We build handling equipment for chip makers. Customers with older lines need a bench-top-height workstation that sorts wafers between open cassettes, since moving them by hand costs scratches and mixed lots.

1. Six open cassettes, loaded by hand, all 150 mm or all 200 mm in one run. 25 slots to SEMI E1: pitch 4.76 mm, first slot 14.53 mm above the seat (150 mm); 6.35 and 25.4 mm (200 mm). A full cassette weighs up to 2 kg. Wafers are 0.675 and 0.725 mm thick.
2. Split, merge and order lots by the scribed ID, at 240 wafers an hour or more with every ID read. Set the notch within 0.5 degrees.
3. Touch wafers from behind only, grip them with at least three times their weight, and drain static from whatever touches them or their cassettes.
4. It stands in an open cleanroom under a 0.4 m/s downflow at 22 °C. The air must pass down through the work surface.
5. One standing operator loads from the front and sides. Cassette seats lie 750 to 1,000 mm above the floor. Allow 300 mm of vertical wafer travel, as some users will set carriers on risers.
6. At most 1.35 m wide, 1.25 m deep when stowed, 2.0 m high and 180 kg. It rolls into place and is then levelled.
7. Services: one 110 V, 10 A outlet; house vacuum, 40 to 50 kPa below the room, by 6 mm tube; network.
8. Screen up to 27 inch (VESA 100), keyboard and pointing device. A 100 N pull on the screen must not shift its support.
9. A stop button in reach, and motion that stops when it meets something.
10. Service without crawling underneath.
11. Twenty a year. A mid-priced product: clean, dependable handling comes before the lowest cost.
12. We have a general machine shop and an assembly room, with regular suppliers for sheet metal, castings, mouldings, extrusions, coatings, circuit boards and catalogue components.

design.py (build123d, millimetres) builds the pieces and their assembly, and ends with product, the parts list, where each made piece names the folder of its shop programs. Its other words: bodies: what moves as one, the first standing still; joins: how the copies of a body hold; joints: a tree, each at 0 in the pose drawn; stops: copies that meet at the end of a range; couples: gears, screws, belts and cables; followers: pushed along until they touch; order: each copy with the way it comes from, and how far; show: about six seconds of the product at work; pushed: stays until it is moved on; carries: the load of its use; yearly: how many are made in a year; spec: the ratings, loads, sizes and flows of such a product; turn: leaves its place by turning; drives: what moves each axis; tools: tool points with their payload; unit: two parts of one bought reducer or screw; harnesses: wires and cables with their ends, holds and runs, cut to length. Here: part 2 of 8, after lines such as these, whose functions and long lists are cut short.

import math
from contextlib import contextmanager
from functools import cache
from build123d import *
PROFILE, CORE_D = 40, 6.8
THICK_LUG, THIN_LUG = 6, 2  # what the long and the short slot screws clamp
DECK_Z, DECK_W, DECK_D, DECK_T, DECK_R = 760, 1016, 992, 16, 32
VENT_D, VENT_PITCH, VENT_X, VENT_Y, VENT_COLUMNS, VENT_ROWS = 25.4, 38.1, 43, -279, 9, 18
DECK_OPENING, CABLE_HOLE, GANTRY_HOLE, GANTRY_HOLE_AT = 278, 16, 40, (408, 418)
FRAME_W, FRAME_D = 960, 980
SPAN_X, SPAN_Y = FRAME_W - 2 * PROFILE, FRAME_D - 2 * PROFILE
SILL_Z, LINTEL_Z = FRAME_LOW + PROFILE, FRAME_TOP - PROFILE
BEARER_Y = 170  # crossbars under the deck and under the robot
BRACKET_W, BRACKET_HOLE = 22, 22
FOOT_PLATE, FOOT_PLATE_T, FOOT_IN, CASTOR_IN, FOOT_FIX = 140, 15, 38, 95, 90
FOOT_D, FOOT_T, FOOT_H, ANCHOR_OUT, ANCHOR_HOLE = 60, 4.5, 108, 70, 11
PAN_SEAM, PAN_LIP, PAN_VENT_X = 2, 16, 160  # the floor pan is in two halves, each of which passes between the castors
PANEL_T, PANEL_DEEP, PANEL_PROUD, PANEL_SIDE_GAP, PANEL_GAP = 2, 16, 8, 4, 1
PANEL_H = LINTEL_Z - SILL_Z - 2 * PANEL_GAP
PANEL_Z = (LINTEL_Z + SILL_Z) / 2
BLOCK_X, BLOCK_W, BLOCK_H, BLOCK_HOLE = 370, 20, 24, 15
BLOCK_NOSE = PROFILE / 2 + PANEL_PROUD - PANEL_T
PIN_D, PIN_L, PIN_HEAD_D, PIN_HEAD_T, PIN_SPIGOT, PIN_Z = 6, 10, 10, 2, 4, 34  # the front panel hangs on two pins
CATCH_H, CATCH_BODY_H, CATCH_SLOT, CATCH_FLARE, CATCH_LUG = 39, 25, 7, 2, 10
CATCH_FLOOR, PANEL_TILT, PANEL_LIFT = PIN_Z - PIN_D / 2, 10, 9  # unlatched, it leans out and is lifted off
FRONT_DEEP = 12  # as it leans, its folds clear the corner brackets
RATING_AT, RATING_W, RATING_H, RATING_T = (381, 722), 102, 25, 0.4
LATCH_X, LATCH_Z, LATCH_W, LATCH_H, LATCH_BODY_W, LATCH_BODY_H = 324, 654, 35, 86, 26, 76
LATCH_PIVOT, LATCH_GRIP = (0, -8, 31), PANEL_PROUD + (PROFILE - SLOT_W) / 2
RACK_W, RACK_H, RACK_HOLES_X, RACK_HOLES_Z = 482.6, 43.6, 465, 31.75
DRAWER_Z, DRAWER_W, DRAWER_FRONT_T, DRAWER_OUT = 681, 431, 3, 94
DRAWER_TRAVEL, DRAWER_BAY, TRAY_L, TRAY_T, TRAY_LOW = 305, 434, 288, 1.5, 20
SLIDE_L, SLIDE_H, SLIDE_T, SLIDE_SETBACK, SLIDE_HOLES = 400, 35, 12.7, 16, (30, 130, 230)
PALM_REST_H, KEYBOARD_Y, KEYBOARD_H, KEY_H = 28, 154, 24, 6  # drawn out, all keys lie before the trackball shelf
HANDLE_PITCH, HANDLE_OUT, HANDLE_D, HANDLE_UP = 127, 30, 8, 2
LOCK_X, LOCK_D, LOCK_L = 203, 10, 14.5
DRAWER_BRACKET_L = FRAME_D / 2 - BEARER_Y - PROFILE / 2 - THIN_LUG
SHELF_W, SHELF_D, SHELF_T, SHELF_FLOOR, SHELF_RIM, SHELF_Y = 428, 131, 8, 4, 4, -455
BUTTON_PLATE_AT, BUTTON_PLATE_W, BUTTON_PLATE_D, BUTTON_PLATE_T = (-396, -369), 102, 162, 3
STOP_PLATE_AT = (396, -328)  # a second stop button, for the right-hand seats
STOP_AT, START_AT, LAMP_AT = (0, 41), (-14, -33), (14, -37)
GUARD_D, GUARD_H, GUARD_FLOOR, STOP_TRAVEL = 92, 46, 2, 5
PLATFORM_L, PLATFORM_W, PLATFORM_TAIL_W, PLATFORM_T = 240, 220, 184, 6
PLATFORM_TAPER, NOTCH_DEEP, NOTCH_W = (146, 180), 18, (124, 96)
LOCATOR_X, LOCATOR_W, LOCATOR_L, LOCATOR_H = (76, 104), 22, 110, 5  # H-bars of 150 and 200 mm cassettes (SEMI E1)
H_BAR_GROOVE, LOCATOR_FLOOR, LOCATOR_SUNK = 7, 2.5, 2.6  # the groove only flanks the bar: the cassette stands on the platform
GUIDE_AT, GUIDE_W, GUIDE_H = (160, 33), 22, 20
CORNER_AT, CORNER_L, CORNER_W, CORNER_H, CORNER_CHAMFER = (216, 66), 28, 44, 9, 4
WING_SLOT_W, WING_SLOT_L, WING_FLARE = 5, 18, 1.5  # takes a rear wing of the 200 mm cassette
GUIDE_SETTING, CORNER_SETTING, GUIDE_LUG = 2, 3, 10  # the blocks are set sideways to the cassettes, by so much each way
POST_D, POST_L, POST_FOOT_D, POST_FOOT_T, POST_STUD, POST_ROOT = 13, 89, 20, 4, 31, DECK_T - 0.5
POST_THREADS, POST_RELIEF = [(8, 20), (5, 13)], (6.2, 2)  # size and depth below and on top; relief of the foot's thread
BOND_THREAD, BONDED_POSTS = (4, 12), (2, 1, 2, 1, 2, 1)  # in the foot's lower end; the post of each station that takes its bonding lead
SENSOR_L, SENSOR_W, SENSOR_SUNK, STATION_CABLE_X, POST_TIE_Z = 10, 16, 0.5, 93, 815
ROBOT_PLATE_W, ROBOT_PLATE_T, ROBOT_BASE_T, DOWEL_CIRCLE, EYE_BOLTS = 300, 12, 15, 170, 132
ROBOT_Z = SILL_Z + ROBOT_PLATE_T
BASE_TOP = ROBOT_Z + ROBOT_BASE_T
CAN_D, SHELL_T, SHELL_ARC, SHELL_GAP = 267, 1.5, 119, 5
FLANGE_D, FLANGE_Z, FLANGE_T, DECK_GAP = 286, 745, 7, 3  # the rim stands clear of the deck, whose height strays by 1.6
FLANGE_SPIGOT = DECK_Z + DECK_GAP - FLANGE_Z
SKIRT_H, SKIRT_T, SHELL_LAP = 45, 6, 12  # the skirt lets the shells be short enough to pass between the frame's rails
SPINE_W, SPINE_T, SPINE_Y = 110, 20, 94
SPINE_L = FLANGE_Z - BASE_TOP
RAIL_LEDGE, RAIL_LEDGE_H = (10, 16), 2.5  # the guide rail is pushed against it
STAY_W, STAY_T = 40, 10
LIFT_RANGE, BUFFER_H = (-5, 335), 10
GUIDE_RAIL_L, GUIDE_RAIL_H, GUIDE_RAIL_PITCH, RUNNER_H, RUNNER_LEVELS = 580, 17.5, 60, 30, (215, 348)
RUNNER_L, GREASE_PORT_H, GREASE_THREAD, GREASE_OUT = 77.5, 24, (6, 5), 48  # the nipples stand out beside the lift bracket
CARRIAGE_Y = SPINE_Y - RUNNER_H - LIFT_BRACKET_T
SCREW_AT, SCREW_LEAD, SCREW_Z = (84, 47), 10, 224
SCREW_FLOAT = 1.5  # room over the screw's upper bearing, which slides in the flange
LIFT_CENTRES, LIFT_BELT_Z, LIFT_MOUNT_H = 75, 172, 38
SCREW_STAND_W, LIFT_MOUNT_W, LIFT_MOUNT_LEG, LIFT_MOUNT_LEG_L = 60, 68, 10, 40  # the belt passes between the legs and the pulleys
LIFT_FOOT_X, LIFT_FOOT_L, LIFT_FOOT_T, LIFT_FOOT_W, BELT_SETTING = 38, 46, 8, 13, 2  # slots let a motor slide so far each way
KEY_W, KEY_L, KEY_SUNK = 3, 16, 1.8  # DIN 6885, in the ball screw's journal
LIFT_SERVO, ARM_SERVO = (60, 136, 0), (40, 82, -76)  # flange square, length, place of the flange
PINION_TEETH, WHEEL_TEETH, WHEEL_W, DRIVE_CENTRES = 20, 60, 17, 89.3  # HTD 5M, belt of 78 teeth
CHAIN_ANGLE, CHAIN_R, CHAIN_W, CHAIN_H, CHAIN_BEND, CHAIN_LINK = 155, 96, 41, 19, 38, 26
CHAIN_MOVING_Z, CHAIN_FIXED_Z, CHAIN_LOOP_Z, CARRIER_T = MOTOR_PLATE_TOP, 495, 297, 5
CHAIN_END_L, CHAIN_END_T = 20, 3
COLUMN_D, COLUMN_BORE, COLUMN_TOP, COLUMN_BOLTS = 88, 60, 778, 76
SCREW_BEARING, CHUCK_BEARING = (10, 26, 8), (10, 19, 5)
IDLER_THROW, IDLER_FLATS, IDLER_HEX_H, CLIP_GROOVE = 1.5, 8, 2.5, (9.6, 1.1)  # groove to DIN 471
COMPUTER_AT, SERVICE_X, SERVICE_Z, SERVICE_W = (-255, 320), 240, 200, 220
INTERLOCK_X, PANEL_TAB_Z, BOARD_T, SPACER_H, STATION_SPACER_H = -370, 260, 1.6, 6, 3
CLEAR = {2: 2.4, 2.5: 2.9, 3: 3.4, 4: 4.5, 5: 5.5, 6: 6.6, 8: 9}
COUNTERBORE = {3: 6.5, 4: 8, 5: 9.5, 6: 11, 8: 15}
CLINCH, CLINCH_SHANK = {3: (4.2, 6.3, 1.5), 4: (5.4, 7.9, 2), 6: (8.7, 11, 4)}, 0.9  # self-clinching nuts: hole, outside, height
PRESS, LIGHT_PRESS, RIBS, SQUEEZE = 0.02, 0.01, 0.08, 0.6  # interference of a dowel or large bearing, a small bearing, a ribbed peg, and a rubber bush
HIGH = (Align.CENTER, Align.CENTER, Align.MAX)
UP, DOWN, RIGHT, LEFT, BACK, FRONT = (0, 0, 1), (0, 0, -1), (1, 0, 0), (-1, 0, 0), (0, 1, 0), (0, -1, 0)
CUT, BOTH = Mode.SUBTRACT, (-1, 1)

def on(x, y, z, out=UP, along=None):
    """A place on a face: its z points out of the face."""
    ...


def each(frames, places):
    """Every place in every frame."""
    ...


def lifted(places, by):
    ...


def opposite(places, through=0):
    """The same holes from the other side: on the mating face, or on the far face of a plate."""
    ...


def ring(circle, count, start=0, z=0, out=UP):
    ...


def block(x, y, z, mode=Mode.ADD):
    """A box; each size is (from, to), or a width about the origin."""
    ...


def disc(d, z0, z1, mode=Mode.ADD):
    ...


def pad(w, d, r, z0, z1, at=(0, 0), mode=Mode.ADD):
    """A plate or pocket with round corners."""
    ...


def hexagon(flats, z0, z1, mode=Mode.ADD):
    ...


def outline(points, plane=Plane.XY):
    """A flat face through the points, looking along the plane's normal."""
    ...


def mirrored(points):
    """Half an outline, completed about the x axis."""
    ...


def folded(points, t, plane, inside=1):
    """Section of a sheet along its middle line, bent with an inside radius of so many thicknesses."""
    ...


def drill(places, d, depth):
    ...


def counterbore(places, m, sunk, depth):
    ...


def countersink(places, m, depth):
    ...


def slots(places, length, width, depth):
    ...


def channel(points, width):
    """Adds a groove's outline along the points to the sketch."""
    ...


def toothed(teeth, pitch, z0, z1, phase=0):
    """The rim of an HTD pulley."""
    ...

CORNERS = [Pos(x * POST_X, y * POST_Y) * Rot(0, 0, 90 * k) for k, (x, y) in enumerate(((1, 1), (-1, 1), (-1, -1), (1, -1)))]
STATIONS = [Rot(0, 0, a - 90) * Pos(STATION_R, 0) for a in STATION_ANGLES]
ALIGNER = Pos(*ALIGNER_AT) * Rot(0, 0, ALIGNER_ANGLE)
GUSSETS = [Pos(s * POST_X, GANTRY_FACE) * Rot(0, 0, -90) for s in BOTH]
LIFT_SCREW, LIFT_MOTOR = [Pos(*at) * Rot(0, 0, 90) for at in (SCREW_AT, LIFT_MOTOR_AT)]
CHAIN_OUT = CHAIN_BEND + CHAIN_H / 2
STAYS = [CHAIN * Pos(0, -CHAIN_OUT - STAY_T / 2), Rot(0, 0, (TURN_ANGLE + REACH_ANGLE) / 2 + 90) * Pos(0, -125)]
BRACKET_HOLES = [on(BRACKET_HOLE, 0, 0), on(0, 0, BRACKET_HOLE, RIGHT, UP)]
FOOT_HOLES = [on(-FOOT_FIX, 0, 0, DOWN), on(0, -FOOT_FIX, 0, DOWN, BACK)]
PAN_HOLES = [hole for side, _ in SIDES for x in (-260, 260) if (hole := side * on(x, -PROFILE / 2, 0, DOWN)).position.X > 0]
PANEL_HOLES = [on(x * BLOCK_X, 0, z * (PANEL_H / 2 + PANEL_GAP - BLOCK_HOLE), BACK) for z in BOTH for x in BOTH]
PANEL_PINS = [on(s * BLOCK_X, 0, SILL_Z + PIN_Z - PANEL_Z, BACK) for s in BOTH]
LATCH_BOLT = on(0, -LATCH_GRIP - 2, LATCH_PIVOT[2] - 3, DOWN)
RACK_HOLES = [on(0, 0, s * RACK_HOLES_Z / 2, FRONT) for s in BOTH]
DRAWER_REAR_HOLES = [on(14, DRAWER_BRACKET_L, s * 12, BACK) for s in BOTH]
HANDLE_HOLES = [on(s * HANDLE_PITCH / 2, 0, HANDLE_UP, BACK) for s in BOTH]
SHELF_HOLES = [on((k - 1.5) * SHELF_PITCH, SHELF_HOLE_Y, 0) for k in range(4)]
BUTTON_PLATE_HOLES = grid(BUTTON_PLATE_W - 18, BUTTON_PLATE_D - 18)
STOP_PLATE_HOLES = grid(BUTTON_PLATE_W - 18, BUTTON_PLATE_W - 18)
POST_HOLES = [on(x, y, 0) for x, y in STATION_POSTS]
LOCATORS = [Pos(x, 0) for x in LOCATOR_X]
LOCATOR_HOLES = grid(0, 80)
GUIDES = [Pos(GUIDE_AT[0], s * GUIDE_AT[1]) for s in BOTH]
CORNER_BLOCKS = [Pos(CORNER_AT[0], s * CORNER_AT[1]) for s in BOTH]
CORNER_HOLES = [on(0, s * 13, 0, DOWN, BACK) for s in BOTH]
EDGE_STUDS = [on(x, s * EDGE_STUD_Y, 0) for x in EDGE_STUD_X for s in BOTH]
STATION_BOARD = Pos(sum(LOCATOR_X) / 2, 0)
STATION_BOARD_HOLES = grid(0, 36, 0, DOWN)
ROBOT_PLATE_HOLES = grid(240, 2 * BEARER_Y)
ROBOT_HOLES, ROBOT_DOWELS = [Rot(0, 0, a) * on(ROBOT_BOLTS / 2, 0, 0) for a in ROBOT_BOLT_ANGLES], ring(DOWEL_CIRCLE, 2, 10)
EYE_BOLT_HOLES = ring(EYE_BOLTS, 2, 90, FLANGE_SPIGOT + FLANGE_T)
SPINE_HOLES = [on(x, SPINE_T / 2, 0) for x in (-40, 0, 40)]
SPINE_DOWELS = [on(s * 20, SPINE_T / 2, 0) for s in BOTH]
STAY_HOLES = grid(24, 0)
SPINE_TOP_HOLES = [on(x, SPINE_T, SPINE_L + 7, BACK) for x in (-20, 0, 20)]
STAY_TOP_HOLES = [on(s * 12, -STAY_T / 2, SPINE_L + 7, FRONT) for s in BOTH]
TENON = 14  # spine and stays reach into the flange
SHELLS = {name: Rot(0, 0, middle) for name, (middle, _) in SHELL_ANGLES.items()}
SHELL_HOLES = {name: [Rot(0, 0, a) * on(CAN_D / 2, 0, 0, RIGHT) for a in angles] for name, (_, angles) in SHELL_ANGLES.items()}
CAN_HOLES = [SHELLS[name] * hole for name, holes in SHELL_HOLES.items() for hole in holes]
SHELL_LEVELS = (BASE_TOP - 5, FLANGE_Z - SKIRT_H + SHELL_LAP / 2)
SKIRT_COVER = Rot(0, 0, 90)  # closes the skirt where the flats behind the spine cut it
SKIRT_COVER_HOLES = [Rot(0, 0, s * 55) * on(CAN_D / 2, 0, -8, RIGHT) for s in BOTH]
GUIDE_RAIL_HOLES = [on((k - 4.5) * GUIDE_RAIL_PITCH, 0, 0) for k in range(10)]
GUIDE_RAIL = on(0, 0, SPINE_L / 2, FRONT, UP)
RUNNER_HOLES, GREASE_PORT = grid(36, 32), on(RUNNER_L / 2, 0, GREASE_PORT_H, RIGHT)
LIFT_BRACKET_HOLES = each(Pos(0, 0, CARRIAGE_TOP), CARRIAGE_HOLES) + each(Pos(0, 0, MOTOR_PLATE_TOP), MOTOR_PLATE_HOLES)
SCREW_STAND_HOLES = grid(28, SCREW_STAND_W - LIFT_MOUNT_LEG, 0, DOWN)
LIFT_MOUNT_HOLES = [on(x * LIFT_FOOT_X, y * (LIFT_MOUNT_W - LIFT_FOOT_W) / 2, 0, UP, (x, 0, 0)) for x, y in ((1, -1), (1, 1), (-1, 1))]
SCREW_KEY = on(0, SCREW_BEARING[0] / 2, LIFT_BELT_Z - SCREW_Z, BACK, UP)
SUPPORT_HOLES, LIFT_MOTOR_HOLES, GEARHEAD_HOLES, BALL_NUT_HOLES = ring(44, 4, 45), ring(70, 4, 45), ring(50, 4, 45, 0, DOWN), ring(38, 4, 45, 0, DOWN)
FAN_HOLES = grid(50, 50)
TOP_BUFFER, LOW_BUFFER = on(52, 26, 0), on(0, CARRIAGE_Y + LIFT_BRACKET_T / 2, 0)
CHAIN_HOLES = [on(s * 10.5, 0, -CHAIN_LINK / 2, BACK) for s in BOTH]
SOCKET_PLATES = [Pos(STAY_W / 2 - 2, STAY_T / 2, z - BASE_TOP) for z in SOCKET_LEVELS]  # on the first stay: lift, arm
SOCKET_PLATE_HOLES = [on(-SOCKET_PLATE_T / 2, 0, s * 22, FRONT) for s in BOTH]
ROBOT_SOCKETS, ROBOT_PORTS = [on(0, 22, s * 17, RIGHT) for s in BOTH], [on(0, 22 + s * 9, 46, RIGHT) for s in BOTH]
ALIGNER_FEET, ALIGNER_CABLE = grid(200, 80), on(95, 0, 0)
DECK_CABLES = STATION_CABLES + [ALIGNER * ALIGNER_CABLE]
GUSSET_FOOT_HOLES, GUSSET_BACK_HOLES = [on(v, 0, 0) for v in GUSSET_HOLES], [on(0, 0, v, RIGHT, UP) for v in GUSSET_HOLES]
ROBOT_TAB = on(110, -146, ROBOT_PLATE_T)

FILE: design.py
def make_corner_bracket():
    with BuildPart() as bracket:
        extrude(outline([(0, 0), (PROFILE, 0), (PROFILE, THICK_LUG), (THICK_LUG, PROFILE), (0, PROFILE)], Plane.XZ), BRACKET_W / 2, both=True)
        block((THICK_LUG, PROFILE), BRACKET_W - 5, (THICK_LUG, PROFILE), CUT)
        drill(lifted(BRACKET_HOLES, THICK_LUG), CLEAR[8], THICK_LUG)
    return bracket.part


def make_foot_plate():
    with BuildPart() as plate:
        block((PROFILE / 2 - FOOT_PLATE, PROFILE / 2), (PROFILE / 2 - FOOT_PLATE, PROFILE / 2), (-FOOT_PLATE_T, 0))
        fillet(plate.edges().filter_by(Axis.Z).sort_by(Axis((0, 0, 0), (1, 1, 0)))[-1], PROFILE)
        drill(lifted(FOOT_HOLES + [on(0, 0, 0, DOWN)], FOOT_PLATE_T), CLEAR[8], FOOT_PLATE_T)
        drill(on(-FOOT_IN, -FOOT_IN, 0), 12, FOOT_PLATE_T)
        drill(on(-CASTOR_IN, -CASTOR_IN, 0), 10, FOOT_PLATE_T)
    return plate.part


def make_levelling_foot():
    with BuildPart() as foot:
        revolve(outline([(0, 0), (FOOT_D / 2, 0), (FOOT_D / 2, FOOT_T), (12, 18), (6, 18), (6, FOOT_H), (0, FOOT_H)], Plane.XZ))
        hexagon(17, 21, 28)
        with BuildSketch():  # lug for an M10 floor anchor
            channel([(0, 0), (ANCHOR_OUT, 0)], FOOT_D / 2)
        extrude(amount=FOOT_T, dir=UP)
        drill(on(ANCHOR_OUT, 0, FOOT_T), ANCHOR_HOLE, FOOT_T)
    return foot.part


def make_castor_fork():
    with BuildPart() as fork:
        extrude(outline([(-13, -4), (13, -4), (30, -46), (25, -53), (16, -51)], Plane.XZ), 13, both=True)
        block(80, 22, (-60, -6), CUT)
        disc(36, -6, 0)
        disc(10, 0, 15)
        with Locations(on(22, 0, -45, BACK)):
            disc(6, -15, 15)
    return fork.part


def make_castor_wheel():
    with BuildPart() as wheel:
        with Locations(on(22, 0, -45, BACK)):
            disc(50, -9, 9)
            fillet(wheel.edges().filter_by(GeomType.CIRCLE), 3.5)
            disc(14, -10.9, 10.9)
            disc(6.1, -11, 11, CUT)
    return wheel.part


def make_floor_pan():
    """The right half; a lip stiffens it along the seam, and all its screws lie at the machine's edge."""
    t = THIN_LUG
    lip, edge = (PAN_SEAM + t) / 2, FRAME_W / 2 - 5
    with BuildPart() as pan:
        extrude(folded([(lip, -PAN_LIP), (lip, -t / 2), (edge, -t / 2)], t, Plane.XZ), FRAME_D / 2 - 5, both=True)
        with BuildSketch():
            with GridLocations(FRAME_W, FRAME_D, 2, 2):
                Rectangle(2 * FOOT_PLATE + 2, 2 * FOOT_PLATE + 2)
            with Locations((PAN_VENT_X, 0)), GridLocations(140, 40, 2, 19):
                SlotOverall(120, 8)  # the downflow leaves here
        extrude(amount=-t, mode=CUT)
        drill(lifted(PAN_HOLES, t), CLEAR[8], t)
    return pan.part


def panel_pan(span, deep=PANEL_DEEP):
    """A sheet folded back at all four edges; its outer face lies on y = 0."""
    width = span - 2 * PANEL_SIDE_GAP
    for size, other, plane in ((width, PANEL_H, Plane.XY), (PANEL_H, width, Plane.ZY)):
        half = (size - PANEL_T) / 2
        line = [(-half, -deep), (-half, -PANEL_T / 2), (half, -PANEL_T / 2), (half, -deep)]
        extrude(folded(line, PANEL_T, plane), other / 2 - 2 * PANEL_T, both=True)


def make_front_panel():
    with BuildPart() as panel:
        panel_pan(SPAN_X, FRONT_DEEP)
        block(RACK_W + 4, (-FRONT_DEEP, 0), (DRAWER_Z - PANEL_Z - RACK_H / 2 - 2, PANEL_H), CUT)
        with Locations([(s * LATCH_X, 0, LATCH_Z - PANEL_Z) for s in BOTH]):
            block(LATCH_BODY_W + 0.2, (-PANEL_T, 0), LATCH_BODY_H + 0.2, CUT)
        drill(PANEL_PINS, PIN_SPIGOT, PANEL_T)  # the pins are plug-welded and dressed flush
    return panel.part


def make_side_panel():
    with BuildPart() as panel:
        panel_pan(SPAN_Y)
        drill(PANEL_HOLES, CLEAR[5], PANEL_T)
    return panel.part


def make_rear_panel():
    with BuildPart() as panel:
        panel_pan(SPAN_X)
        drill(PANEL_HOLES, CLEAR[5], PANEL_T)
        with BuildSketch(Plane.XZ):
            with Locations((SERVICE_X, SERVICE_Z - PANEL_Z)):
                RectangleRounded(SERVICE_W - 30, 70, 5)
        extrude(amount=PANEL_T, mode=CUT)
    return panel.part


def make_panel_block():
    """Stands on a rail's groove and reaches over the panel's fold to its inner face."""
    with BuildPart() as piece:
        extrude(outline([(-11, 0), (11, 0), (11, 6), (BLOCK_NOSE, 6), (BLOCK_NOSE, BLOCK_H), (-11, BLOCK_H)], Plane.YZ), BLOCK_W / 2, both=True)
        counterbore(on(0, 0, BLOCK_H), 8, BLOCK_H - THICK_LUG, BLOCK_H)
        drill(on(0, BLOCK_NOSE, BLOCK_HOLE, BACK), 5, 14)
    return piece.part


def make_catch_block():
    """A fork for a pin of the front panel, whose head drops behind its sloping back. The leaning panel's fold stops on its foot."""
    tilt, slope = math.radians(PANEL_TILT), math.tan(math.radians(PANEL_TILT + 5))
    foot = BLOCK_NOSE - (FRONT_DEEP - PANEL_T) * math.cos(tilt) - (CATCH_FLOOR - PANEL_GAP) * math.sin(tilt)
    chin, head = 17, (BLOCK_NOSE - PIN_L + 0.1, PIN_Z - PIN_HEAD_D / 2)
    front = [(foot, 0), (foot, chin), (BLOCK_NOSE - slope * (CATCH_FLOOR - chin), chin), (BLOCK_NOSE, CATCH_FLOOR), (BLOCK_NOSE, CATCH_H)]
    back = [(head[0] + slope * (z - head[1]), z) for z in (CATCH_H, CATCH_BODY_H)]
    fork = mirrored([(CATCH_FLOOR, CATCH_SLOT / 2), (CATCH_H - CATCH_FLARE, CATCH_SLOT / 2), (CATCH_H, CATCH_SLOT / 2 + CATCH_FLARE)])
    with BuildPart() as catch:
        with BuildSketch(Plane.YZ) as section:
            add(outline(front + back + [(-11, CATCH_BODY_H), (-11, 0)]))
            fillet([v for v in section.vertices() if 0 < v.X < head[0] and v.Y > 1], 3.5)
        extrude(amount=BLOCK_W / 2, both=True)
        extrude(outline([(x, z) for z, x in fork], Plane.XZ), BLOCK_NOSE, dir=BACK, mode=CUT)
        counterbore(on(0, 0, CATCH_BODY_H), 5, CATCH_BODY_H - CATCH_LUG, CATCH_BODY_H)
    return catch.part


def make_panel_pin():
    with BuildPart() as pin:
        disc(PIN_SPIGOT - 0.2, -PANEL_T, 0)
        disc(PIN_D, 0, PIN_L)
        disc(PIN_HEAD_D, PIN_L, PIN_L + PIN_HEAD_T)
    return pin.part


def make_rating_plate():
    with BuildPart() as plate:
        pad(RATING_W, RATING_H, 2, 0, RATING_T)
    return plate.part


def make_latch_housing():
    with BuildPart() as housing:
        with BuildSketch(Plane.XZ):
            RectangleRounded(LATCH_W, LATCH_H, 6)
        extrude(amount=-4)
        fillet(housing.edges().group_by(Axis.Y)[-1], 2)
        block(LATCH_BODY_W, (-16, 0), LATCH_BODY_H)
        barb = [(LATCH_BODY_W / 2 + 0.7, -PANEL_T), (LATCH_BODY_W / 2, -8)]
        extrude(outline(barb + [(-x, y) for x, y in barb[::-1]]), 15, both=True)
        block(LATCH_BODY_W - 4, (-14, 4), LATCH_BODY_H - 4, CUT)
        block(8.4, (-16, -14), (2, LATCH_BODY_H / 2 - 2), CUT)  # the lever's tail swings here
        with Locations(on(*LATCH_PIVOT, RIGHT)):
            disc(3.1, -LATCH_BODY_W / 2, LATCH_BODY_W / 2, CUT)
    return housing.part


def make_latch_lever():
    width, (_, y, z) = LATCH_BODY_W - 4.4, LATCH_PIVOT
    with BuildPart() as lever:
        extrude(outline([(y - 2, z), (y + 2, z), (y + 2, 12), (3.5, 9), (3.5, -35), (y + 4, -35), (y - 2, -28)], Plane.YZ), width / 2, both=True)
        with Locations([(0, 3.5, -18 - 4 * k) for k in range(4)]):
            block(width - 6, 1.2, 1.5, CUT)  # thumb ribs
        with Locations(on(*LATCH_PIVOT, RIGHT)):
            disc(8, -width / 2, width / 2)
            disc(3, -LATCH_BODY_W / 2, LATCH_BODY_W / 2)
        block(8, (-LATCH_GRIP - 6, y), (z - 3, z + 3))
        drill(LATCH_BOLT, 4, 6)  # the grip screw bears in the groove under the top rail
    return lever.part


def make_interlock_switch():
    with BuildPart() as switch:
        pad(36, 26, 3, 0, 13, at=(0, -2))
        drill(on(0, 0, 13), CLEAR[5], 13)
        drill(on(0, 0, 13), 10, 3)
    return switch.part


def make_interlock_magnet():
    with BuildPart() as magnet:
        pad(36, 13, 2, 0, 12)
    return magnet.part


def vent_holes():
    """The deck's perforation, less what the robot, the posts and the aligner's feet stand on."""
    solid = [(p.position, 23) for p in each(STATIONS, POST_HOLES) + each(ALIGNER, ALIGNER_FEET) + DECK_CABLES]
    solid += [(Vector(), DECK_OPENING / 2 + 19), (Vector(*BUTTON_PLATE_AT), 120), (Vector(*STOP_PLATE_AT), 80)]
    spots = [(s * (VENT_X + i * VENT_PITCH), VENT_Y + j * VENT_PITCH) for s in BOTH for i in range(VENT_COLUMNS) for j in range(VENT_ROWS)]
    return [spot for spot in spots if all((Vector(*spot) - at).length > room for at, room in solid)]


def make_deck():
    with BuildPart() as deck:
        pad(DECK_W, DECK_D, DECK_R, -DECK_T, 0)
        chamfer(deck.edges().group_by(Axis.Z)[-1], 1.5)
        drill(on(0, 0, 0), DECK_OPENING, DECK_T)
        pad(66, 130, 8, -DECK_T, 0, BUTTON_PLATE_AT, CUT)
        pad(66, 66, 8, -DECK_T, 0, STOP_PLATE_AT, CUT)
        countersink(CORNERS, 8, DECK_T)
        drill(each(GUSSETS, GUSSET_FOOT_HOLES), CLEAR[8], DECK_T)
        drill(each(STATIONS, POST_HOLES), 8, DECK_T)
        drill(DECK_CABLES, CABLE_HOLE, DECK_T)
        drill(Pos(*GANTRY_HOLE_AT), GANTRY_HOLE, DECK_T)
        drill(each(ALIGNER, ALIGNER_FEET) + each(Pos(0, SHELF_Y), SHELF_HOLES), 5, DECK_T)
        drill(each(Pos(*BUTTON_PLATE_AT), BUTTON_PLATE_HOLES) + each(Pos(*STOP_PLATE_AT), STOP_PLATE_HOLES), 4, DECK_T)
        drill(vent_holes(), VENT_D, DECK_T)
    return deck.part


def make_cable_bush(hole, length=12, collar=4):
    with BuildPart() as bush:
        disc(hole + 8, 0, collar)
        fillet(bush.edges().sort_by(Axis.Z)[-1], 0.6 * collar)
        disc(hole + SQUEEZE, -length, 0)
        disc(hole - 4, -length, collar, CUT)
    return bush.part


def make_tie_mount():  # the cable runs along x
    with BuildPart() as mount:
        pad(19, 19, 2, 0, 1.5)
        block(9, 6, (0, 4.5))
        block(5, 6, (1.5, 3.2), CUT)
    return mount.part


# ---------------------------------------------------------------- keyboard drawer, trackball, buttons

def make_rack_post():
    top = LINTEL_Z - DRAWER_Z
    with BuildPart() as post:
        block(19, (0, 32), 2 * top)
        drill(RACK_HOLES, 6, 11)
        counterbore(on(0, PROFILE / 2, -top, DOWN), 8, 1, 2 * top)
    return post.part


def make_drawer_bracket():
    """Rack ear, side wall and rear flange in one; x = 0 is the wall's inner face, y = 0 the rack's face."""
    t, ear = THIN_LUG, (RACK_W - DRAWER_BAY) / 2
    with BuildPart() as bracket:
        line = [(ear, -t / 2), (t / 2, -t / 2), (t / 2, DRAWER_BRACKET_L - t / 2), (ear, DRAWER_BRACKET_L - t / 2)]
        extrude(folded(line, t, Plane.XY), RACK_H / 2, both=True)
        drill(each(Pos((RACK_HOLES_X - DRAWER_BAY) / 2, -t), RACK_HOLES), CLEAR[6], t)
        drill([on(t, DRAWER_FRONT_T - t + SLIDE_SETBACK + y, 0, RIGHT) for y in SLIDE_HOLES], CLEAR[4], t)
        drill(DRAWER_REAR_HOLES, CLINCH[4][0], t)
        block((0, t), (11.5, 15.5), 32, CUT)  # takes the lock's cam
    return bracket.part


def make_slide_channel():
    with BuildPart() as channel:
        block((-10.5, 0), (0, SLIDE_L), SLIDE_H)
        block((-9, -3), (0, SLIDE_L - 3), 28, CUT)
        block((-10.5, -9), (0, SLIDE_L - 3), 22, CUT)
        stop = SLIDE_L - 7 - DRAWER_TRAVEL
        block((-4.8, -3), (stop - 4, stop), 20)
        drill([on(0, y, 0, RIGHT) for y in SLIDE_HOLES], 4, 3)
    return channel.part


def make_slide_runner():
    with BuildPart() as runner:
        block((-8.9, -5), (0, SLIDE_L - 3), 27.8)
        block((-SLIDE_T, -8.9), (0, SLIDE_L - 3), 21.8)
        block((-5, -3.2), (SLIDE_L - 7, SLIDE_L - 3), 20)
        drill([on(-SLIDE_T, y, 0, LEFT) for y in SLIDE_HOLES], 4, 6)
    return runner.part


def make_drawer_tray():
    t, side, floor, rim = TRAY_T, DRAWER_BAY / 2 - SLIDE_T - TRAY_T / 2, TRAY_T / 2 - TRAY_LOW, 18
    with BuildPart() as tray:
        extrude(folded([(t / 2, rim), (t / 2, floor), (TRAY_L - t / 2, floor), (TRAY_L - t / 2, -6)], t, Plane.YZ), 190, both=True)  # the keyboard's lead passes over the low back
        extrude(folded([(-side, rim), (-side, floor), (side, floor), (side, rim)], t, Plane.XZ.offset(-SLIDE_SETBACK)), TRAY_L - SLIDE_SETBACK - 6, dir=BACK)
        drill(lifted(HANDLE_HOLES, t), CLEAR[4], t)
        drill([on(s * (side + t / 2), SLIDE_SETBACK + y, 0, (s, 0, 0)) for s in BOTH for y in SLIDE_HOLES], CLEAR[4], t)
    return tray.part


def make_drawer_front():
    with BuildPart() as front:
        with BuildSketch(Plane.XZ):
            RectangleRounded(DRAWER_W, RACK_H, 1.5)
        extrude(amount=DRAWER_FRONT_T)
        drill(HANDLE_HOLES, CLEAR[4], DRAWER_FRONT_T)
        drill(on(LOCK_X, 0, HANDLE_UP, BACK), LOCK_D + 0.2, DRAWER_FRONT_T)
    return front.part


def make_drawer_handle():
    half = HANDLE_PITCH / 2
    with BuildPart() as handle:
        with BuildLine(Plane.XY.offset(HANDLE_UP)):
            FilletPolyline((-half, 0), (-half, -HANDLE_OUT), (half, -HANDLE_OUT), (half, 0), radius=10)
        with BuildSketch(Plane(HANDLE_HOLES[0])):
            Circle(HANDLE_D / 2)
        sweep()
        drill(HANDLE_HOLES, 4, 10)
    return handle.part


def make_lock_barrel():
    with BuildPart() as barrel:
        disc(LOCK_D + 3, 0, 2)
        chamfer(barrel.edges().sort_by(Axis.Z)[-1], 0.8)
        disc(LOCK_D, 0.1 - LOCK_L, 0)
        disc(6.1, -LOCK_L, 2, CUT)
        disc(8.1, 0, 2, CUT)
    return barrel.part


def make_lock_plug():
    with BuildPart() as plug:
        disc(8, 0.1, 2)
        disc(6, -LOCK_L, 2)
        block(4.2, 4.2, (-LOCK_L - 1.8, -LOCK_L))
        block(1, 5, (-4, 2), CUT)
        drill(on(0, 0, -LOCK_L - 1.8, DOWN), 3, 6)
    return plug.part


def make_lock_cam():
    with BuildPart() as cam:
        pad(8, 22, 3.5, -2, 0, at=(0, -7))
        block(4.25, 4.25, (-2, 0), CUT)
    return cam.part


def make_palm_rest():
    with BuildPart() as rest:
        block(376, (0, 94), (0, PALM_REST_H))
        fillet(rest.edges().filter_by(Axis.X).group_by(Axis.Z)[-1], 8)
    return rest.part


def make_keyboard():
    with BuildPart() as keyboard:
        pad(290, 108, 5, 0, KEYBOARD_H)
        with GridLocations(19, 19, 14, 5):
            block(16, 16, (KEYBOARD_H, KEYBOARD_H + KEY_H))
    return keyboard.part


def make_trackball_shelf():
    with BuildPart() as shelf:
        pad(SHELF_W, SHELF_D, 10, 0, SHELF_T, at=(0, -SHELF_D / 2))
        pad(SHELF_W - 2 * SHELF_RIM, 2 * (SHELF_D - SHELF_RIM), 6.5, SHELF_FLOOR, SHELF_T, mode=CUT)
        block(SHELF_W, (-10, 0), (SHELF_FLOOR, SHELF_T), CUT)
        countersink(lifted(SHELF_HOLES, SHELF_FLOOR), 5, SHELF_FLOOR)
    return shelf.part


# Sections of the trackball: along it, half width, height
TRACKBALL_ROWS = [(0, 6, 4), (6, 14, 13), (20, 22, 25), (45, 30, 37), (70, 38, 43), (95, 44, 42), (118, 35, 34), (140, 27, 23), (156, 18, 15), (164, 8, 6)]
BALL_AT, BALL_D = (0, 132, 29), 38


def make_trackball_body():
    with BuildPart() as body:
        for y, half, height in TRACKBALL_ROWS:
            with BuildSketch(Plane.XZ.offset(-y)):
                with BuildLine():
                    Bezier((-half, 0), (-half, 1.33 * height), (half, 1.33 * height), (half, 0))
                    Line((half, 0), (-half, 0))
                make_face()
        loft()
        with Locations(BALL_AT):
            Sphere(BALL_D / 2 + 0.1, mode=CUT)
        for s in BOTH:  # seams of the two keys
            block((s * 22, s * 23), (68, 150), (10, 50), CUT)
            block((s * 22, s * 50), (68, 69), (10, 50), CUT)
    return body.part


def make_trackball_ball():
    with BuildPart() as ball:
        with Locations(BALL_AT):
            Sphere(BALL_D / 2)
    return ball.part


def make_button_plate():
    with BuildPart() as plate:
        pad(BUTTON_PLATE_W, BUTTON_PLATE_D, 3, 0, BUTTON_PLATE_T)
        drill(lifted(BUTTON_PLATE_HOLES, BUTTON_PLATE_T), CLEAR[4], BUTTON_PLATE_T)
        drill(on(*STOP_AT, BUTTON_PLATE_T), 22.3, BUTTON_PLATE_T)  # IEC 60947-5-1, 22 mm
        drill([on(*at, BUTTON_PLATE_T) for at in (START_AT, LAMP_AT)], 16.2, BUTTON_PLATE_T)  # 16 mm
    return plate.part


def make_stop_plate():
    with BuildPart() as plate:
        pad(BUTTON_PLATE_W, BUTTON_PLATE_W, 3, 0, BUTTON_PLATE_T)
        drill(lifted(STOP_PLATE_HOLES, BUTTON_PLATE_T), CLEAR[4], BUTTON_PLATE_T)
        drill(on(0, 0, BUTTON_PLATE_T), 22.3, BUTTON_PLATE_T)
    return plate.part


def make_stop_guard():
    r = GUARD_D / 2
    with BuildPart() as guard:
        revolve(outline([(11.15, 0), (r, 0), (r, GUARD_H - 10), (r - 1.5, GUARD_H - 9), (r - 1.5, GUARD_H), (r - 5, GUARD_H), (r - 5, GUARD_FLOOR), (11.15, GUARD_FLOOR)], Plane.XZ))
        fillet(guard.edges().group_by(Axis.Z)[-1].filter_by(GeomType.CIRCLE), 1.2)
        with PolarLocations(r + 1, 24):
            disc(3.5, 4, GUARD_H - 14, CUT)  # flutes
    return guard.part


def make_stop_body():
    with BuildPart() as body:
        disc(29.5, 0, 17)
        disc(22, -13, 0)
        disc(18.2, 4, 17, CUT)
    return body.part


def make_stop_head():
    with BuildPart() as head:
        disc(40, 17 + STOP_TRAVEL, 41)
        fillet(head.edges().sort_by(Axis.Z)[-1], 9)
        disc(18, 5 + STOP_TRAVEL, 30)
    return head.part


def make_stop_contacts():
    with BuildPart() as contacts:
        pad(29.5, 29.5, 2, -14, 0)
        disc(22, -9, 0, CUT)
        with GridLocations(10, 0, 2, 1):
            block(9.7, 38, (-42, -14))
        with GridLocations(10, 38, 2, 2):
            block(4.5, 12, (-36, -31.5), CUT)
    return contacts.part


def make_start_body():
    with BuildPart() as body:
        disc(23, 0, 8)
        chamfer(body.edges().sort_by(Axis.Z)[-1], 1)
        disc(16, -12, 0)
        disc(14.5, -30, -12)
        disc(12.2, -3, 8, CUT)
    return body.part


def make_start_cap():
    with BuildPart() as cap:
        disc(22, 11, 20)
        fillet(cap.edges().sort_by(Axis.Z)[-1], 2)
        disc(12, 1, 11)
    return cap.part


def make_power_lamp():
    with BuildPart() as lamp:
        pad(18, 24, 1.5, 0, 5)
        chamfer(lamp.edges().group_by(Axis.Z)[-1], 0.8)
        disc(16, -12, 0)
        disc(14.5, -28, -12)
    return lamp.part


# ---------------------------------------------------------------- cassette stations

def make_platform():
    half, tail = PLATFORM_W / 2, PLATFORM_TAIL_W / 2
    edge = [(NOTCH_DEEP, NOTCH_W[1] / 2), (0, NOTCH_W[0] / 2), (0, half), (PLATFORM_TAPER[0], half), (PLATFORM_TAPER[1], tail), (PLATFORM_L, tail)]
    with BuildPart() as platform:
        with BuildSketch() as shape:
            add(outline(mirrored(edge)))
            fillet(shape.vertices(), 6)
        extrude(amount=-PLATFORM_T)
        countersink(POST_HOLES, 5, PLATFORM_T)
        for x in LOCATOR_X:
            pad(LOCATOR_W + 0.1, LOCATOR_L + 0.1, 3, -LOCATOR_SUNK, 0, (x, 0), CUT)
            pad(SENSOR_L + 2, SENSOR_W + 2, 2.5, -PLATFORM_T, 0, (x, 0), CUT)
        drill(each(LOCATORS, LOCATOR_HOLES), 2.5, PLATFORM_T)
        drill(GUIDES, 5, PLATFORM_T)
        drill(opposite(each(STATION_BOARD, STATION_BOARD_HOLES)), 3, PLATFORM_T)
        slots(opposite(each(CORNER_BLOCKS, CORNER_HOLES)), CLEAR[4] + 2 * CORNER_SETTING, CLEAR[4], PLATFORM_T)
        drill(EDGE_STUDS, 4, PLATFORM_T)
    return platform.part


def make_bar_locator():
    """Lies in a pocket of the platform; the cassette's H-bar drops into its groove."""
    half, groove, top = LOCATOR_W / 2, H_BAR_GROOVE / 2, LOCATOR_SUNK + LOCATOR_H
    section = mirrored([(LOCATOR_FLOOR, groove), (top - 1.5, groove), (top, groove + 1.5), (top, half - 2), (top - 2, half), (0, half)])
    with BuildPart() as locator:
        extrude(outline([(x, z) for z, x in section], Plane.XZ), LOCATOR_L / 2, both=True)
        pad(LOCATOR_W, LOCATOR_L, 3, 0, top, mode=Mode.INTERSECT)
        pad(SENSOR_L + 2, SENSOR_W + 2, 2.5, 0, top, mode=CUT)
        countersink(lifted(LOCATOR_HOLES, LOCATOR_FLOOR), 2.5, LOCATOR_FLOOR)
    return locator.part


def make_guide_block():
    """A rear wing of the 150 mm cassette slides down its side."""
    slot = [on(0, 0, GUIDE_H, UP, BACK)]
    with BuildPart() as guide:
        block(GUIDE_W, GUIDE_W, (0, GUIDE_H))
        chamfer(guide.edges().group_by(Axis.Z)[-1], 2)
        slots(slot, COUNTERBORE[5] + 2 * GUIDE_SETTING, COUNTERBORE[5], GUIDE_H - GUIDE_LUG)
        slots(slot, CLEAR[5] + 2 * GUIDE_SETTING, CLEAR[5], GUIDE_H)
    return guide.part


def make_corner_block():
    with BuildPart() as corner:
        block(CORNER_L, CORNER_W, (0, CORNER_H))
        chamfer(corner.edges().group_by(Axis.Z)[-1], CORNER_CHAMFER)
        slots([on(-CORNER_L / 2, 0, CORNER_H)], 2 * WING_SLOT_L, WING_SLOT_W, CORNER_H)
        with BuildSketch(Plane(on(-CORNER_L / 2, 0, CORNER_H, DOWN))):
            SlotOverall(2 * (WING_SLOT_L + WING_FLARE), WING_SLOT_W + 2 * WING_FLARE)
        extrude(amount=WING_FLARE, taper=45, mode=CUT)
        drill(CORNER_HOLES, 4, 6.5)
    return corner.part


def make_post_foot():
    with BuildPart() as foot:
        disc(POST_FOOT_D, 0, POST_FOOT_T)
        block(POST_FOOT_D, 17, (0, POST_FOOT_T), Mode.INTERSECT)  # spanner flats
        disc(8, 0, POST_STUD)
        disc(POST_RELIEF[0], -POST_RELIEF[1], 0)
        disc(8, -POST_ROOT, -POST_RELIEF[1])
        chamfer([foot.edges().sort_by(Axis.Z)[k] for k in (0, -1)], 0.8)
        drill(on(0, 0, -POST_ROOT, DOWN), *BOND_THREAD)
    return foot.part


def make_station_post():
    with BuildPart() as post:
        disc(POST_D, -POST_L, 0)
        chamfer(post.edges().filter_by(GeomType.CIRCLE), 0.5)
        drill(on(0, 0, 0), *POST_THREADS[1])
        drill(on(0, 0, -POST_L, DOWN), *POST_THREADS[0])  # levels the platform
    return post.part


def board(length, width, holes, d):
    with BuildPart() as pcb:
        pad(length, width, 2, 0, BOARD_T)
        with Locations([(hole.position.X, hole.position.Y) for hole in holes]):
            disc(d, 0, BOARD_T, CUT)
    return pcb.part


def make_station_board():
    return board(56, 46, STATION_BOARD_HOLES, 3.2)


def make_presence_sensor():
    with BuildPart() as sensor:
        pad(SENSOR_L, SENSOR_W, 1.5, 0, STATION_SPACER_H + PLATFORM_T - SENSOR_SUNK)
    return sensor.part



def make_robot_plate():
    with BuildPart() as plate:
        pad(ROBOT_PLATE_W, 2 * BEARER_Y + PROFILE, 8, 0, ROBOT_PLATE_T)
        counterbore(lifted(ROBOT_PLATE_HOLES, ROBOT_PLATE_T), 8, ROBOT_PLATE_T - THICK_LUG, ROBOT_PLATE_T)
        drill(opposite(ROBOT_HOLES), 8, ROBOT_PLATE_T)
        drill(opposite(ROBOT_DOWELS), 8 - PRESS, ROBOT_PLATE_T)
        drill(ROBOT_TAB, 5, ROBOT_PLATE_T)
        disc(70, 0, ROBOT_PLATE_T, CUT)  # the fan blows through
    return plate.part


def make_robot_base():
    t = ROBOT_BASE_T
    with BuildPart() as base:
        disc(CAN_D, 0, t)
        disc(57, 0, t, CUT)
        drill(opposite(ROBOT_HOLES), CLEAR[8], t)
        drill(opposite(ROBOT_DOWELS), 8 + PRESS, t)  # it goes back to the taught place
        counterbore(opposite(each(Pos(0, SPINE_Y), SPINE_HOLES)), 6, 7, t)
        drill(each(Pos(0, SPINE_Y, t), SPINE_DOWELS), 8 - PRESS, t)
        counterbore(opposite(each(STAYS, STAY_HOLES)) + each(LIFT_SCREW, SCREW_STAND_HOLES), 5, 7, t)
        drill(lifted(each(LIFT_MOTOR, LIFT_MOUNT_HOLES), t), 5, t)
        drill(lifted(FAN_HOLES + [LOW_BUFFER], t), 4, t)
        drill(each(Pos(0, 0, SHELL_LEVELS[0] - ROBOT_Z), CAN_HOLES), 4, 9)
    return base.part


def make_spine():
    with BuildPart() as spine:
        block(SPINE_W, (0, SPINE_T), (0, SPINE_L + TENON))
        block(RAIL_LEDGE, (-RAIL_LEDGE_H, 0), ((SPINE_L - GUIDE_RAIL_L) / 2, (SPINE_L + GUIDE_RAIL_L) / 2))
        drill(opposite(SPINE_HOLES), 6, 16)
        drill(opposite(SPINE_DOWELS), 8, 13)
        counterbore(SPINE_TOP_HOLES, 6, 7, SPINE_T)
        drill(each(GUIDE_RAIL, GUIDE_RAIL_HOLES), 5, 14)
        drill(each(Pos(0, SPINE_T - CARRIAGE_Y, -BASE_TOP), LIFT_BRACKET_HOLES), COUNTERBORE[6], SPINE_T)  # a key reaches the carriage's screws
    return spine.part


def make_stay():
    with BuildPart() as stay:
        block(STAY_W, STAY_T, (0, SPINE_L + TENON))
        drill(opposite(STAY_HOLES), 5, 12)
        counterbore(STAY_TOP_HOLES, 5, 5, STAY_T)
        drill(each(Pos(0, STAY_T / 2, CHAIN_FIXED_Z - BASE_TOP), CHAIN_HOLES), 3, STAY_T)
        drill(opposite(each(SOCKET_PLATES, SOCKET_PLATE_HOLES)), CLEAR[4], STAY_T)
    return stay.part

def make_robot_flange():
    top, bore = FLANGE_SPIGOT + FLANGE_T, COLUMN_D / 2 + 1
    skirt = [(CAN_D / 2 - SKIRT_T, 0), (CAN_D / 2 - SKIRT_T, -SKIRT_H), (CAN_D / 2, -SKIRT_H)]
    section = [(bore, 0), *skirt, (CAN_D / 2, FLANGE_SPIGOT), (FLANGE_D / 2, FLANGE_SPIGOT), (FLANGE_D / 2, top - 2), (FLANGE_D / 2 - 2, top), (bore, top)]
    with BuildPart() as flange:
        revolve(outline(section, Plane.XZ))
        block(CAN_D, (SPINE_Y, CAN_D / 2), (-SKIRT_H, TENON), CUT)  # flats for the spine and the stays
        with BuildSketch(Plane.XY.offset(-SKIRT_H)):
            with Locations(each(STAYS, Pos(0, STAY_T / 2 - 20))):
                RectangleRounded(STAY_W + 14, 40, 6.5)
        extrude(amount=SKIRT_H + TENON, mode=CUT)
        drill(each(Pos(0, SPINE_Y - SPINE_T, -SPINE_L), SPINE_TOP_HOLES), 6, 15)
        drill(lifted(each(lifted(STAYS, -SPINE_L), STAY_TOP_HOLES), -STAY_T), 5, 14)
        drill(on(*SCREW_AT, 0, DOWN), SCREW_BEARING[1], SCREW_BEARING[2] + SCREW_FLOAT)  # H7
        chamfer(flange.edges(Select.LAST).filter_by(GeomType.CIRCLE).sort_by(Axis.Z)[0], 0.5)
        drill(on(*SCREW_AT, 0, DOWN), 20, SCREW_BEARING[2] + SCREW_FLOAT + 4)
        drill(each(Pos(0, 0, SHELL_LEVELS[1] - FLANGE_Z), CAN_HOLES) + each(SKIRT_COVER, SKIRT_COVER_HOLES), 4, SKIRT_T + 1)
        drill(EYE_BOLT_HOLES, 8, 18)  # for two eye bolts, DIN 580; plugged in use
    return flange.part


SHELL_H = FLANGE_Z - SKIRT_H + SHELL_LAP - ROBOT_Z - SHELL_GAP


def on_shell(places):
    """Where the axes of the sockets pass the left shell, facing outward."""
    found = []
    for place in each(SHELLS["Left"].inverse() * STAYS[0] * Pos(0, 0, ROBOT_BASE_T), places):
        (x, y, z), out = place.position, Plane(place).z_dir
        angle = math.atan2(out.Y, out.X) + math.asin((out.X * y - out.Y * x) / (CAN_D / 2))
        found.append(Rot(0, 0, math.degrees(angle)) * on(CAN_D / 2, 0, z, RIGHT))
    return found


SHELL_CUTS = {name: {CLEAR[4]: each([Pos(0, 0, z - ROBOT_Z) for z in SHELL_LEVELS], holes)} for name, holes in SHELL_HOLES.items()}  # places by diameter
SHELL_CUTS["Left"] |= {31: on_shell(each(SOCKET_PLATES, ROBOT_SOCKETS)), 12: on_shell(each(SOCKET_PLATES[1], ROBOT_PORTS))}


def robot_shell(holes, foot=SHELL_GAP, height=SHELL_H):
    """A third of the can, narrow enough to be drawn off sideways between the drawer's slides and the rear crossbar; z = 0 is the base's underside."""
    with BuildPart() as shell:
        with Locations((0, 0, foot)):
            Cylinder(CAN_D / 2 + SHELL_T, height, SHELL_ARC, rotation=(0, 0, -SHELL_ARC / 2), align=(None, None, Align.MIN))
        disc(CAN_D, foot, foot + height, CUT)
        for d, places in holes.items():
            drill(lifted(places, 2 * SHELL_T), d, 4 * SHELL_T)
    return shell.part


def make_right_shell():
    return robot_shell(SHELL_CUTS["Right"])


def make_left_shell():
    return robot_shell(SHELL_CUTS["Left"])


def make_front_shell():
    return robot_shell(SHELL_CUTS["Front"])


def make_skirt_cover():
    """z = 0 is the flange's underside."""
    foot = SHELL_LAP + 1 - SKIRT_H
    return robot_shell({CLEAR[4]: SKIRT_COVER_HOLES}, foot, TENON + 1 - foot)


def guide_rail_section(play):
    half, waist, h = 10 + play, 7.3 + play, GUIDE_RAIL_H
    return outline([(y, z) for z, y in mirrored([(0, half), (0.45 * h, half), (0.58 * h, waist), (0.68 * h, waist), (0.8 * h, half), (h + play, half)])], Plane.YZ)


def make_lift_rail():
    with BuildPart() as rail:
        extrude(guide_rail_section(0), GUIDE_RAIL_L / 2, both=True)
        counterbore(lifted(GUIDE_RAIL_HOLES, GUIDE_RAIL_H), 5, 8.5, GUIDE_RAIL_H)
    return rail.part


def grease_nipple(place):
    """DIN 71412 A, as it comes with the unit."""
    section = outline([(0, -1), (3.8, -1), (3.8, 3), (2.3, 4), (2.3, 6), (3.25, 7.5), (2, 10), (0, 10)], Plane.XZ)
    revolve(place * section, Axis(place))


def make_lift_runner():
    with BuildPart() as runner:
        block(50.5, 44, (4.6, RUNNER_H))
        block(RUNNER_L, 42.5, (4.6, RUNNER_H - 1.3))  # end caps with wipers
        drill(GREASE_PORT, GREASE_THREAD[0], GREASE_THREAD[1] + 1)
        extrude(guide_rail_section(0.1), 40, both=True, mode=CUT)
        drill(lifted(RUNNER_HOLES, RUNNER_H), 5, 7)
    return runner.part


def make_grease_elbow():
    """Leads a runner's grease port out from behind the lift bracket."""
    thread, length = GREASE_THREAD
    with BuildPart() as elbow:
        block(10, 10, (0, 10))
        disc(thread, -length, 0)
        with Locations(on(0, 0, 5, RIGHT)):
            disc(8, 0, GREASE_OUT)
        grease_nipple(on(GREASE_OUT, 0, 5, RIGHT))
    return elbow.part


def lift_bridge(length, width, leg, bore, holes, m):
    """A bridge over a pulley of the lift belt, which runs along x; `leg` is a leg's length and width."""
    pad(length, width, 3, LIFT_MOUNT_H - 10, LIFT_MOUNT_H)
    with Locations([(0, s * (width - leg[1]) / 2) for s in BOTH]):
        block(*leg, (0, LIFT_MOUNT_H))
    drill(on(0, 0, LIFT_MOUNT_H), 30, 10)
    drill(on(0, 0, LIFT_MOUNT_H), bore, 4)
    drill(lifted(holes, LIFT_MOUNT_H), m, 12)


def make_screw_stand():
    with BuildPart() as stand:
        lift_bridge(46, SCREW_STAND_W, (LIFT_MOUNT_LEG_L, LIFT_MOUNT_LEG), 30, SUPPORT_HOLES, 4)
        drill(SCREW_STAND_HOLES, 5, 12)
    return stand.part


def make_lift_motor_mount():
    """Slides on three slotted feet to tension the belt; their screws stand clear of the motor, and are turned from above."""
    with BuildPart() as mount:
        lift_bridge(LIFT_SERVO[0], LIFT_MOUNT_W, (LIFT_SERVO[0], LIFT_FOOT_W), 50, LIFT_MOTOR_HOLES, 5)
        with Locations(LIFT_MOUNT_HOLES):
            block((-LIFT_FOOT_X, LIFT_FOOT_L - LIFT_FOOT_X), LIFT_FOOT_W, (0, LIFT_FOOT_T))
        slots(lifted(LIFT_MOUNT_HOLES, LIFT_FOOT_T), CLEAR[5] + 2 * BELT_SETTING, CLEAR[5], LIFT_FOOT_T)
    return mount.part


def make_screw_support():
    with BuildPart() as housing:
        disc(54, 0, 10)
        block(44, 44, (0, 10), Mode.INTERSECT)
        disc(36, 10, 27)
        disc(19.9, 0, 27, CUT)
        drill(lifted(SUPPORT_HOLES, 10), CLEAR[4], 10)
    return housing.part


def make_support_inner():
    with BuildPart() as inner:
        disc(19.8, -2, 29)
        Hole(6)
    return inner.part


def make_ball_screw():
    length, (d, _, width) = FLANGE_Z - SCREW_Z, SCREW_BEARING
    groove = length + width
    with BuildPart() as screw:
        disc(16, 0, length - 1)
        disc(14, 0, length)
        disc(12, -42, 0)
        disc(d, -62, 0)
        disc(d + LIGHT_PRESS, length, groove)
        disc(CLIP_GROOVE[0], groove, groove + CLIP_GROOVE[1])
        disc(d, groove + CLIP_GROOVE[1], groove + 2 * CLIP_GROOVE[1])
        slots([SCREW_KEY], KEY_L, KEY_W, KEY_SUNK)
    return screw.part


def make_ball_nut():
    with BuildPart() as nut:
        disc(48, -10, 0)
        block(48, 40, (-10, 0), Mode.INTERSECT)
        disc(28, -57, -10)
        grease_nipple(on(24, 0, -5, RIGHT))
        disc(16.1, -57, 0, CUT)
        drill(opposite(BALL_NUT_HOLES), CLEAR[5], 10)
    return nut.part


def servo_leads(square, length, z=0):
    """Where the power and the encoder cable leave."""
    return [on(0, 0.65 * square, z - below, BACK) for below in (0.55 * length, length - 0.4 * square)]


def servo_body(square, length, z=0):
    """Stator, encoder cover and plug bases of a servo motor whose flange lies at z."""
    pad(square, square, 0.1 * square, z - length + 0.28 * square, z)
    pad(square - 4, square - 4, 4, z - length, z - length + 0.28 * square)
    with Locations(servo_leads(square, length, z)):
        Box(0.3 * square, 0.18 * square, 0.3 * square, align=HIGH)


def make_lift_motor_case():
    with BuildPart() as case:
        servo_body(*LIFT_SERVO)
        drill(lifted(LIFT_MOTOR_HOLES, -7.5), 11, 136)
        drill(LIFT_MOTOR_HOLES, CLEAR[5], 7.5)
        disc(50, 0, 3)
        disc(14.1, -100, 3, CUT)
        disc(28.2, -22.05, -9.95, CUT)
    return case.part


def keyed_shaft(d, inside, out):
    with BuildPart() as shaft:
        disc(d, -inside, out)
        disc(2 * d, -22, -10)  # between its bearings
        block(5, (0, d / 2 + 2), (out - 17, out - 1))
    return shaft.part


def make_lift_motor_shaft():
    return keyed_shaft(14, 99.9, 30)


def keyed_bore(bore, key, deep):
    disc(bore, -10, 10, CUT)
    block(key, (0, bore / 2 + deep), 20, CUT)
    drill(on(0, 18, 0, BACK), 4, 18)


def make_pinion(bore):
    with BuildPart() as pinion:
        toothed(PINION_TEETH, 5, -WHEEL_W / 2, WHEEL_W / 2)
        for s in BOTH:
            disc(36, s * WHEEL_W / 2, s * 10)
        keyed_bore(bore, 5, 2.3)
    return pinion.part


def make_screw_pinion():
    """Has no flanges, so that the belt slides on from its end."""
    with BuildPart() as pinion:
        toothed(PINION_TEETH, 5, -10, 10)
        keyed_bore(SCREW_BEARING[0], KEY_W, 1.4)
    return pinion.part


def make_buffer():
    with BuildPart() as buffer:
        disc(15, 0, BUFFER_H)
        disc(4, -10, 0)
    return buffer.part


def make_robot_fan():
    with BuildPart() as fan:
        pad(60, 60, 4, 0, 15)
        disc(57, 0, 15, CUT)
        disc(26, 0, 14)
        with PolarLocations(20, 4):
            block(20, 3, (0, 2))
        with Locations([place * Rot(35, 0, 0) for place in ring(40, 7, 0, 8)]):
            Box(16, 13, 1)
        drill(lifted(FAN_HOLES, 15), CLEAR[4], 15)
    return fan.part


def make_drag_chain():
    """Hangs in a U about the origin: its fixed end at -y, its moving end at +y."""
    fixed, moving = CHAIN_FIXED_Z - CHAIN_LOOP_Z, CHAIN_MOVING_Z - CHAIN_LOOP_Z
    with BuildPart() as chain:
        for width, height, mode in ((CHAIN_W, CHAIN_H, Mode.ADD), (30, 15, CUT)):
            with BuildSketch(Plane.YZ):
                with BuildLine():
                    Line((-CHAIN_BEND, fixed), (-CHAIN_BEND, 0))
                    CenterArc((0, 0), CHAIN_BEND, 180, 180)
                    Line((CHAIN_BEND, 0), (CHAIN_BEND, moving))
                trace(line_width=height)
            extrude(amount=width / 2, both=True, mode=mode)
        with Locations([(0, -CHAIN_BEND, z) for z in range(CHAIN_LINK // 2, fixed - 2 * CHAIN_LINK, CHAIN_LINK)]):
            block(30, CHAIN_H, 14, CUT)  # between the cross bars
        block(30, (-CHAIN_BEND, 0), (fixed - CHAIN_LINK, fixed), CUT)
        countersink(each(Pos(0, 2 - CHAIN_OUT, fixed), CHAIN_HOLES), 3, 2)
        block(CHAIN_W, (CHAIN_OUT - CHAIN_END_T, CHAIN_OUT), (moving - CHAIN_LINK, moving), CUT)  # for the end bracket
    return chain.part
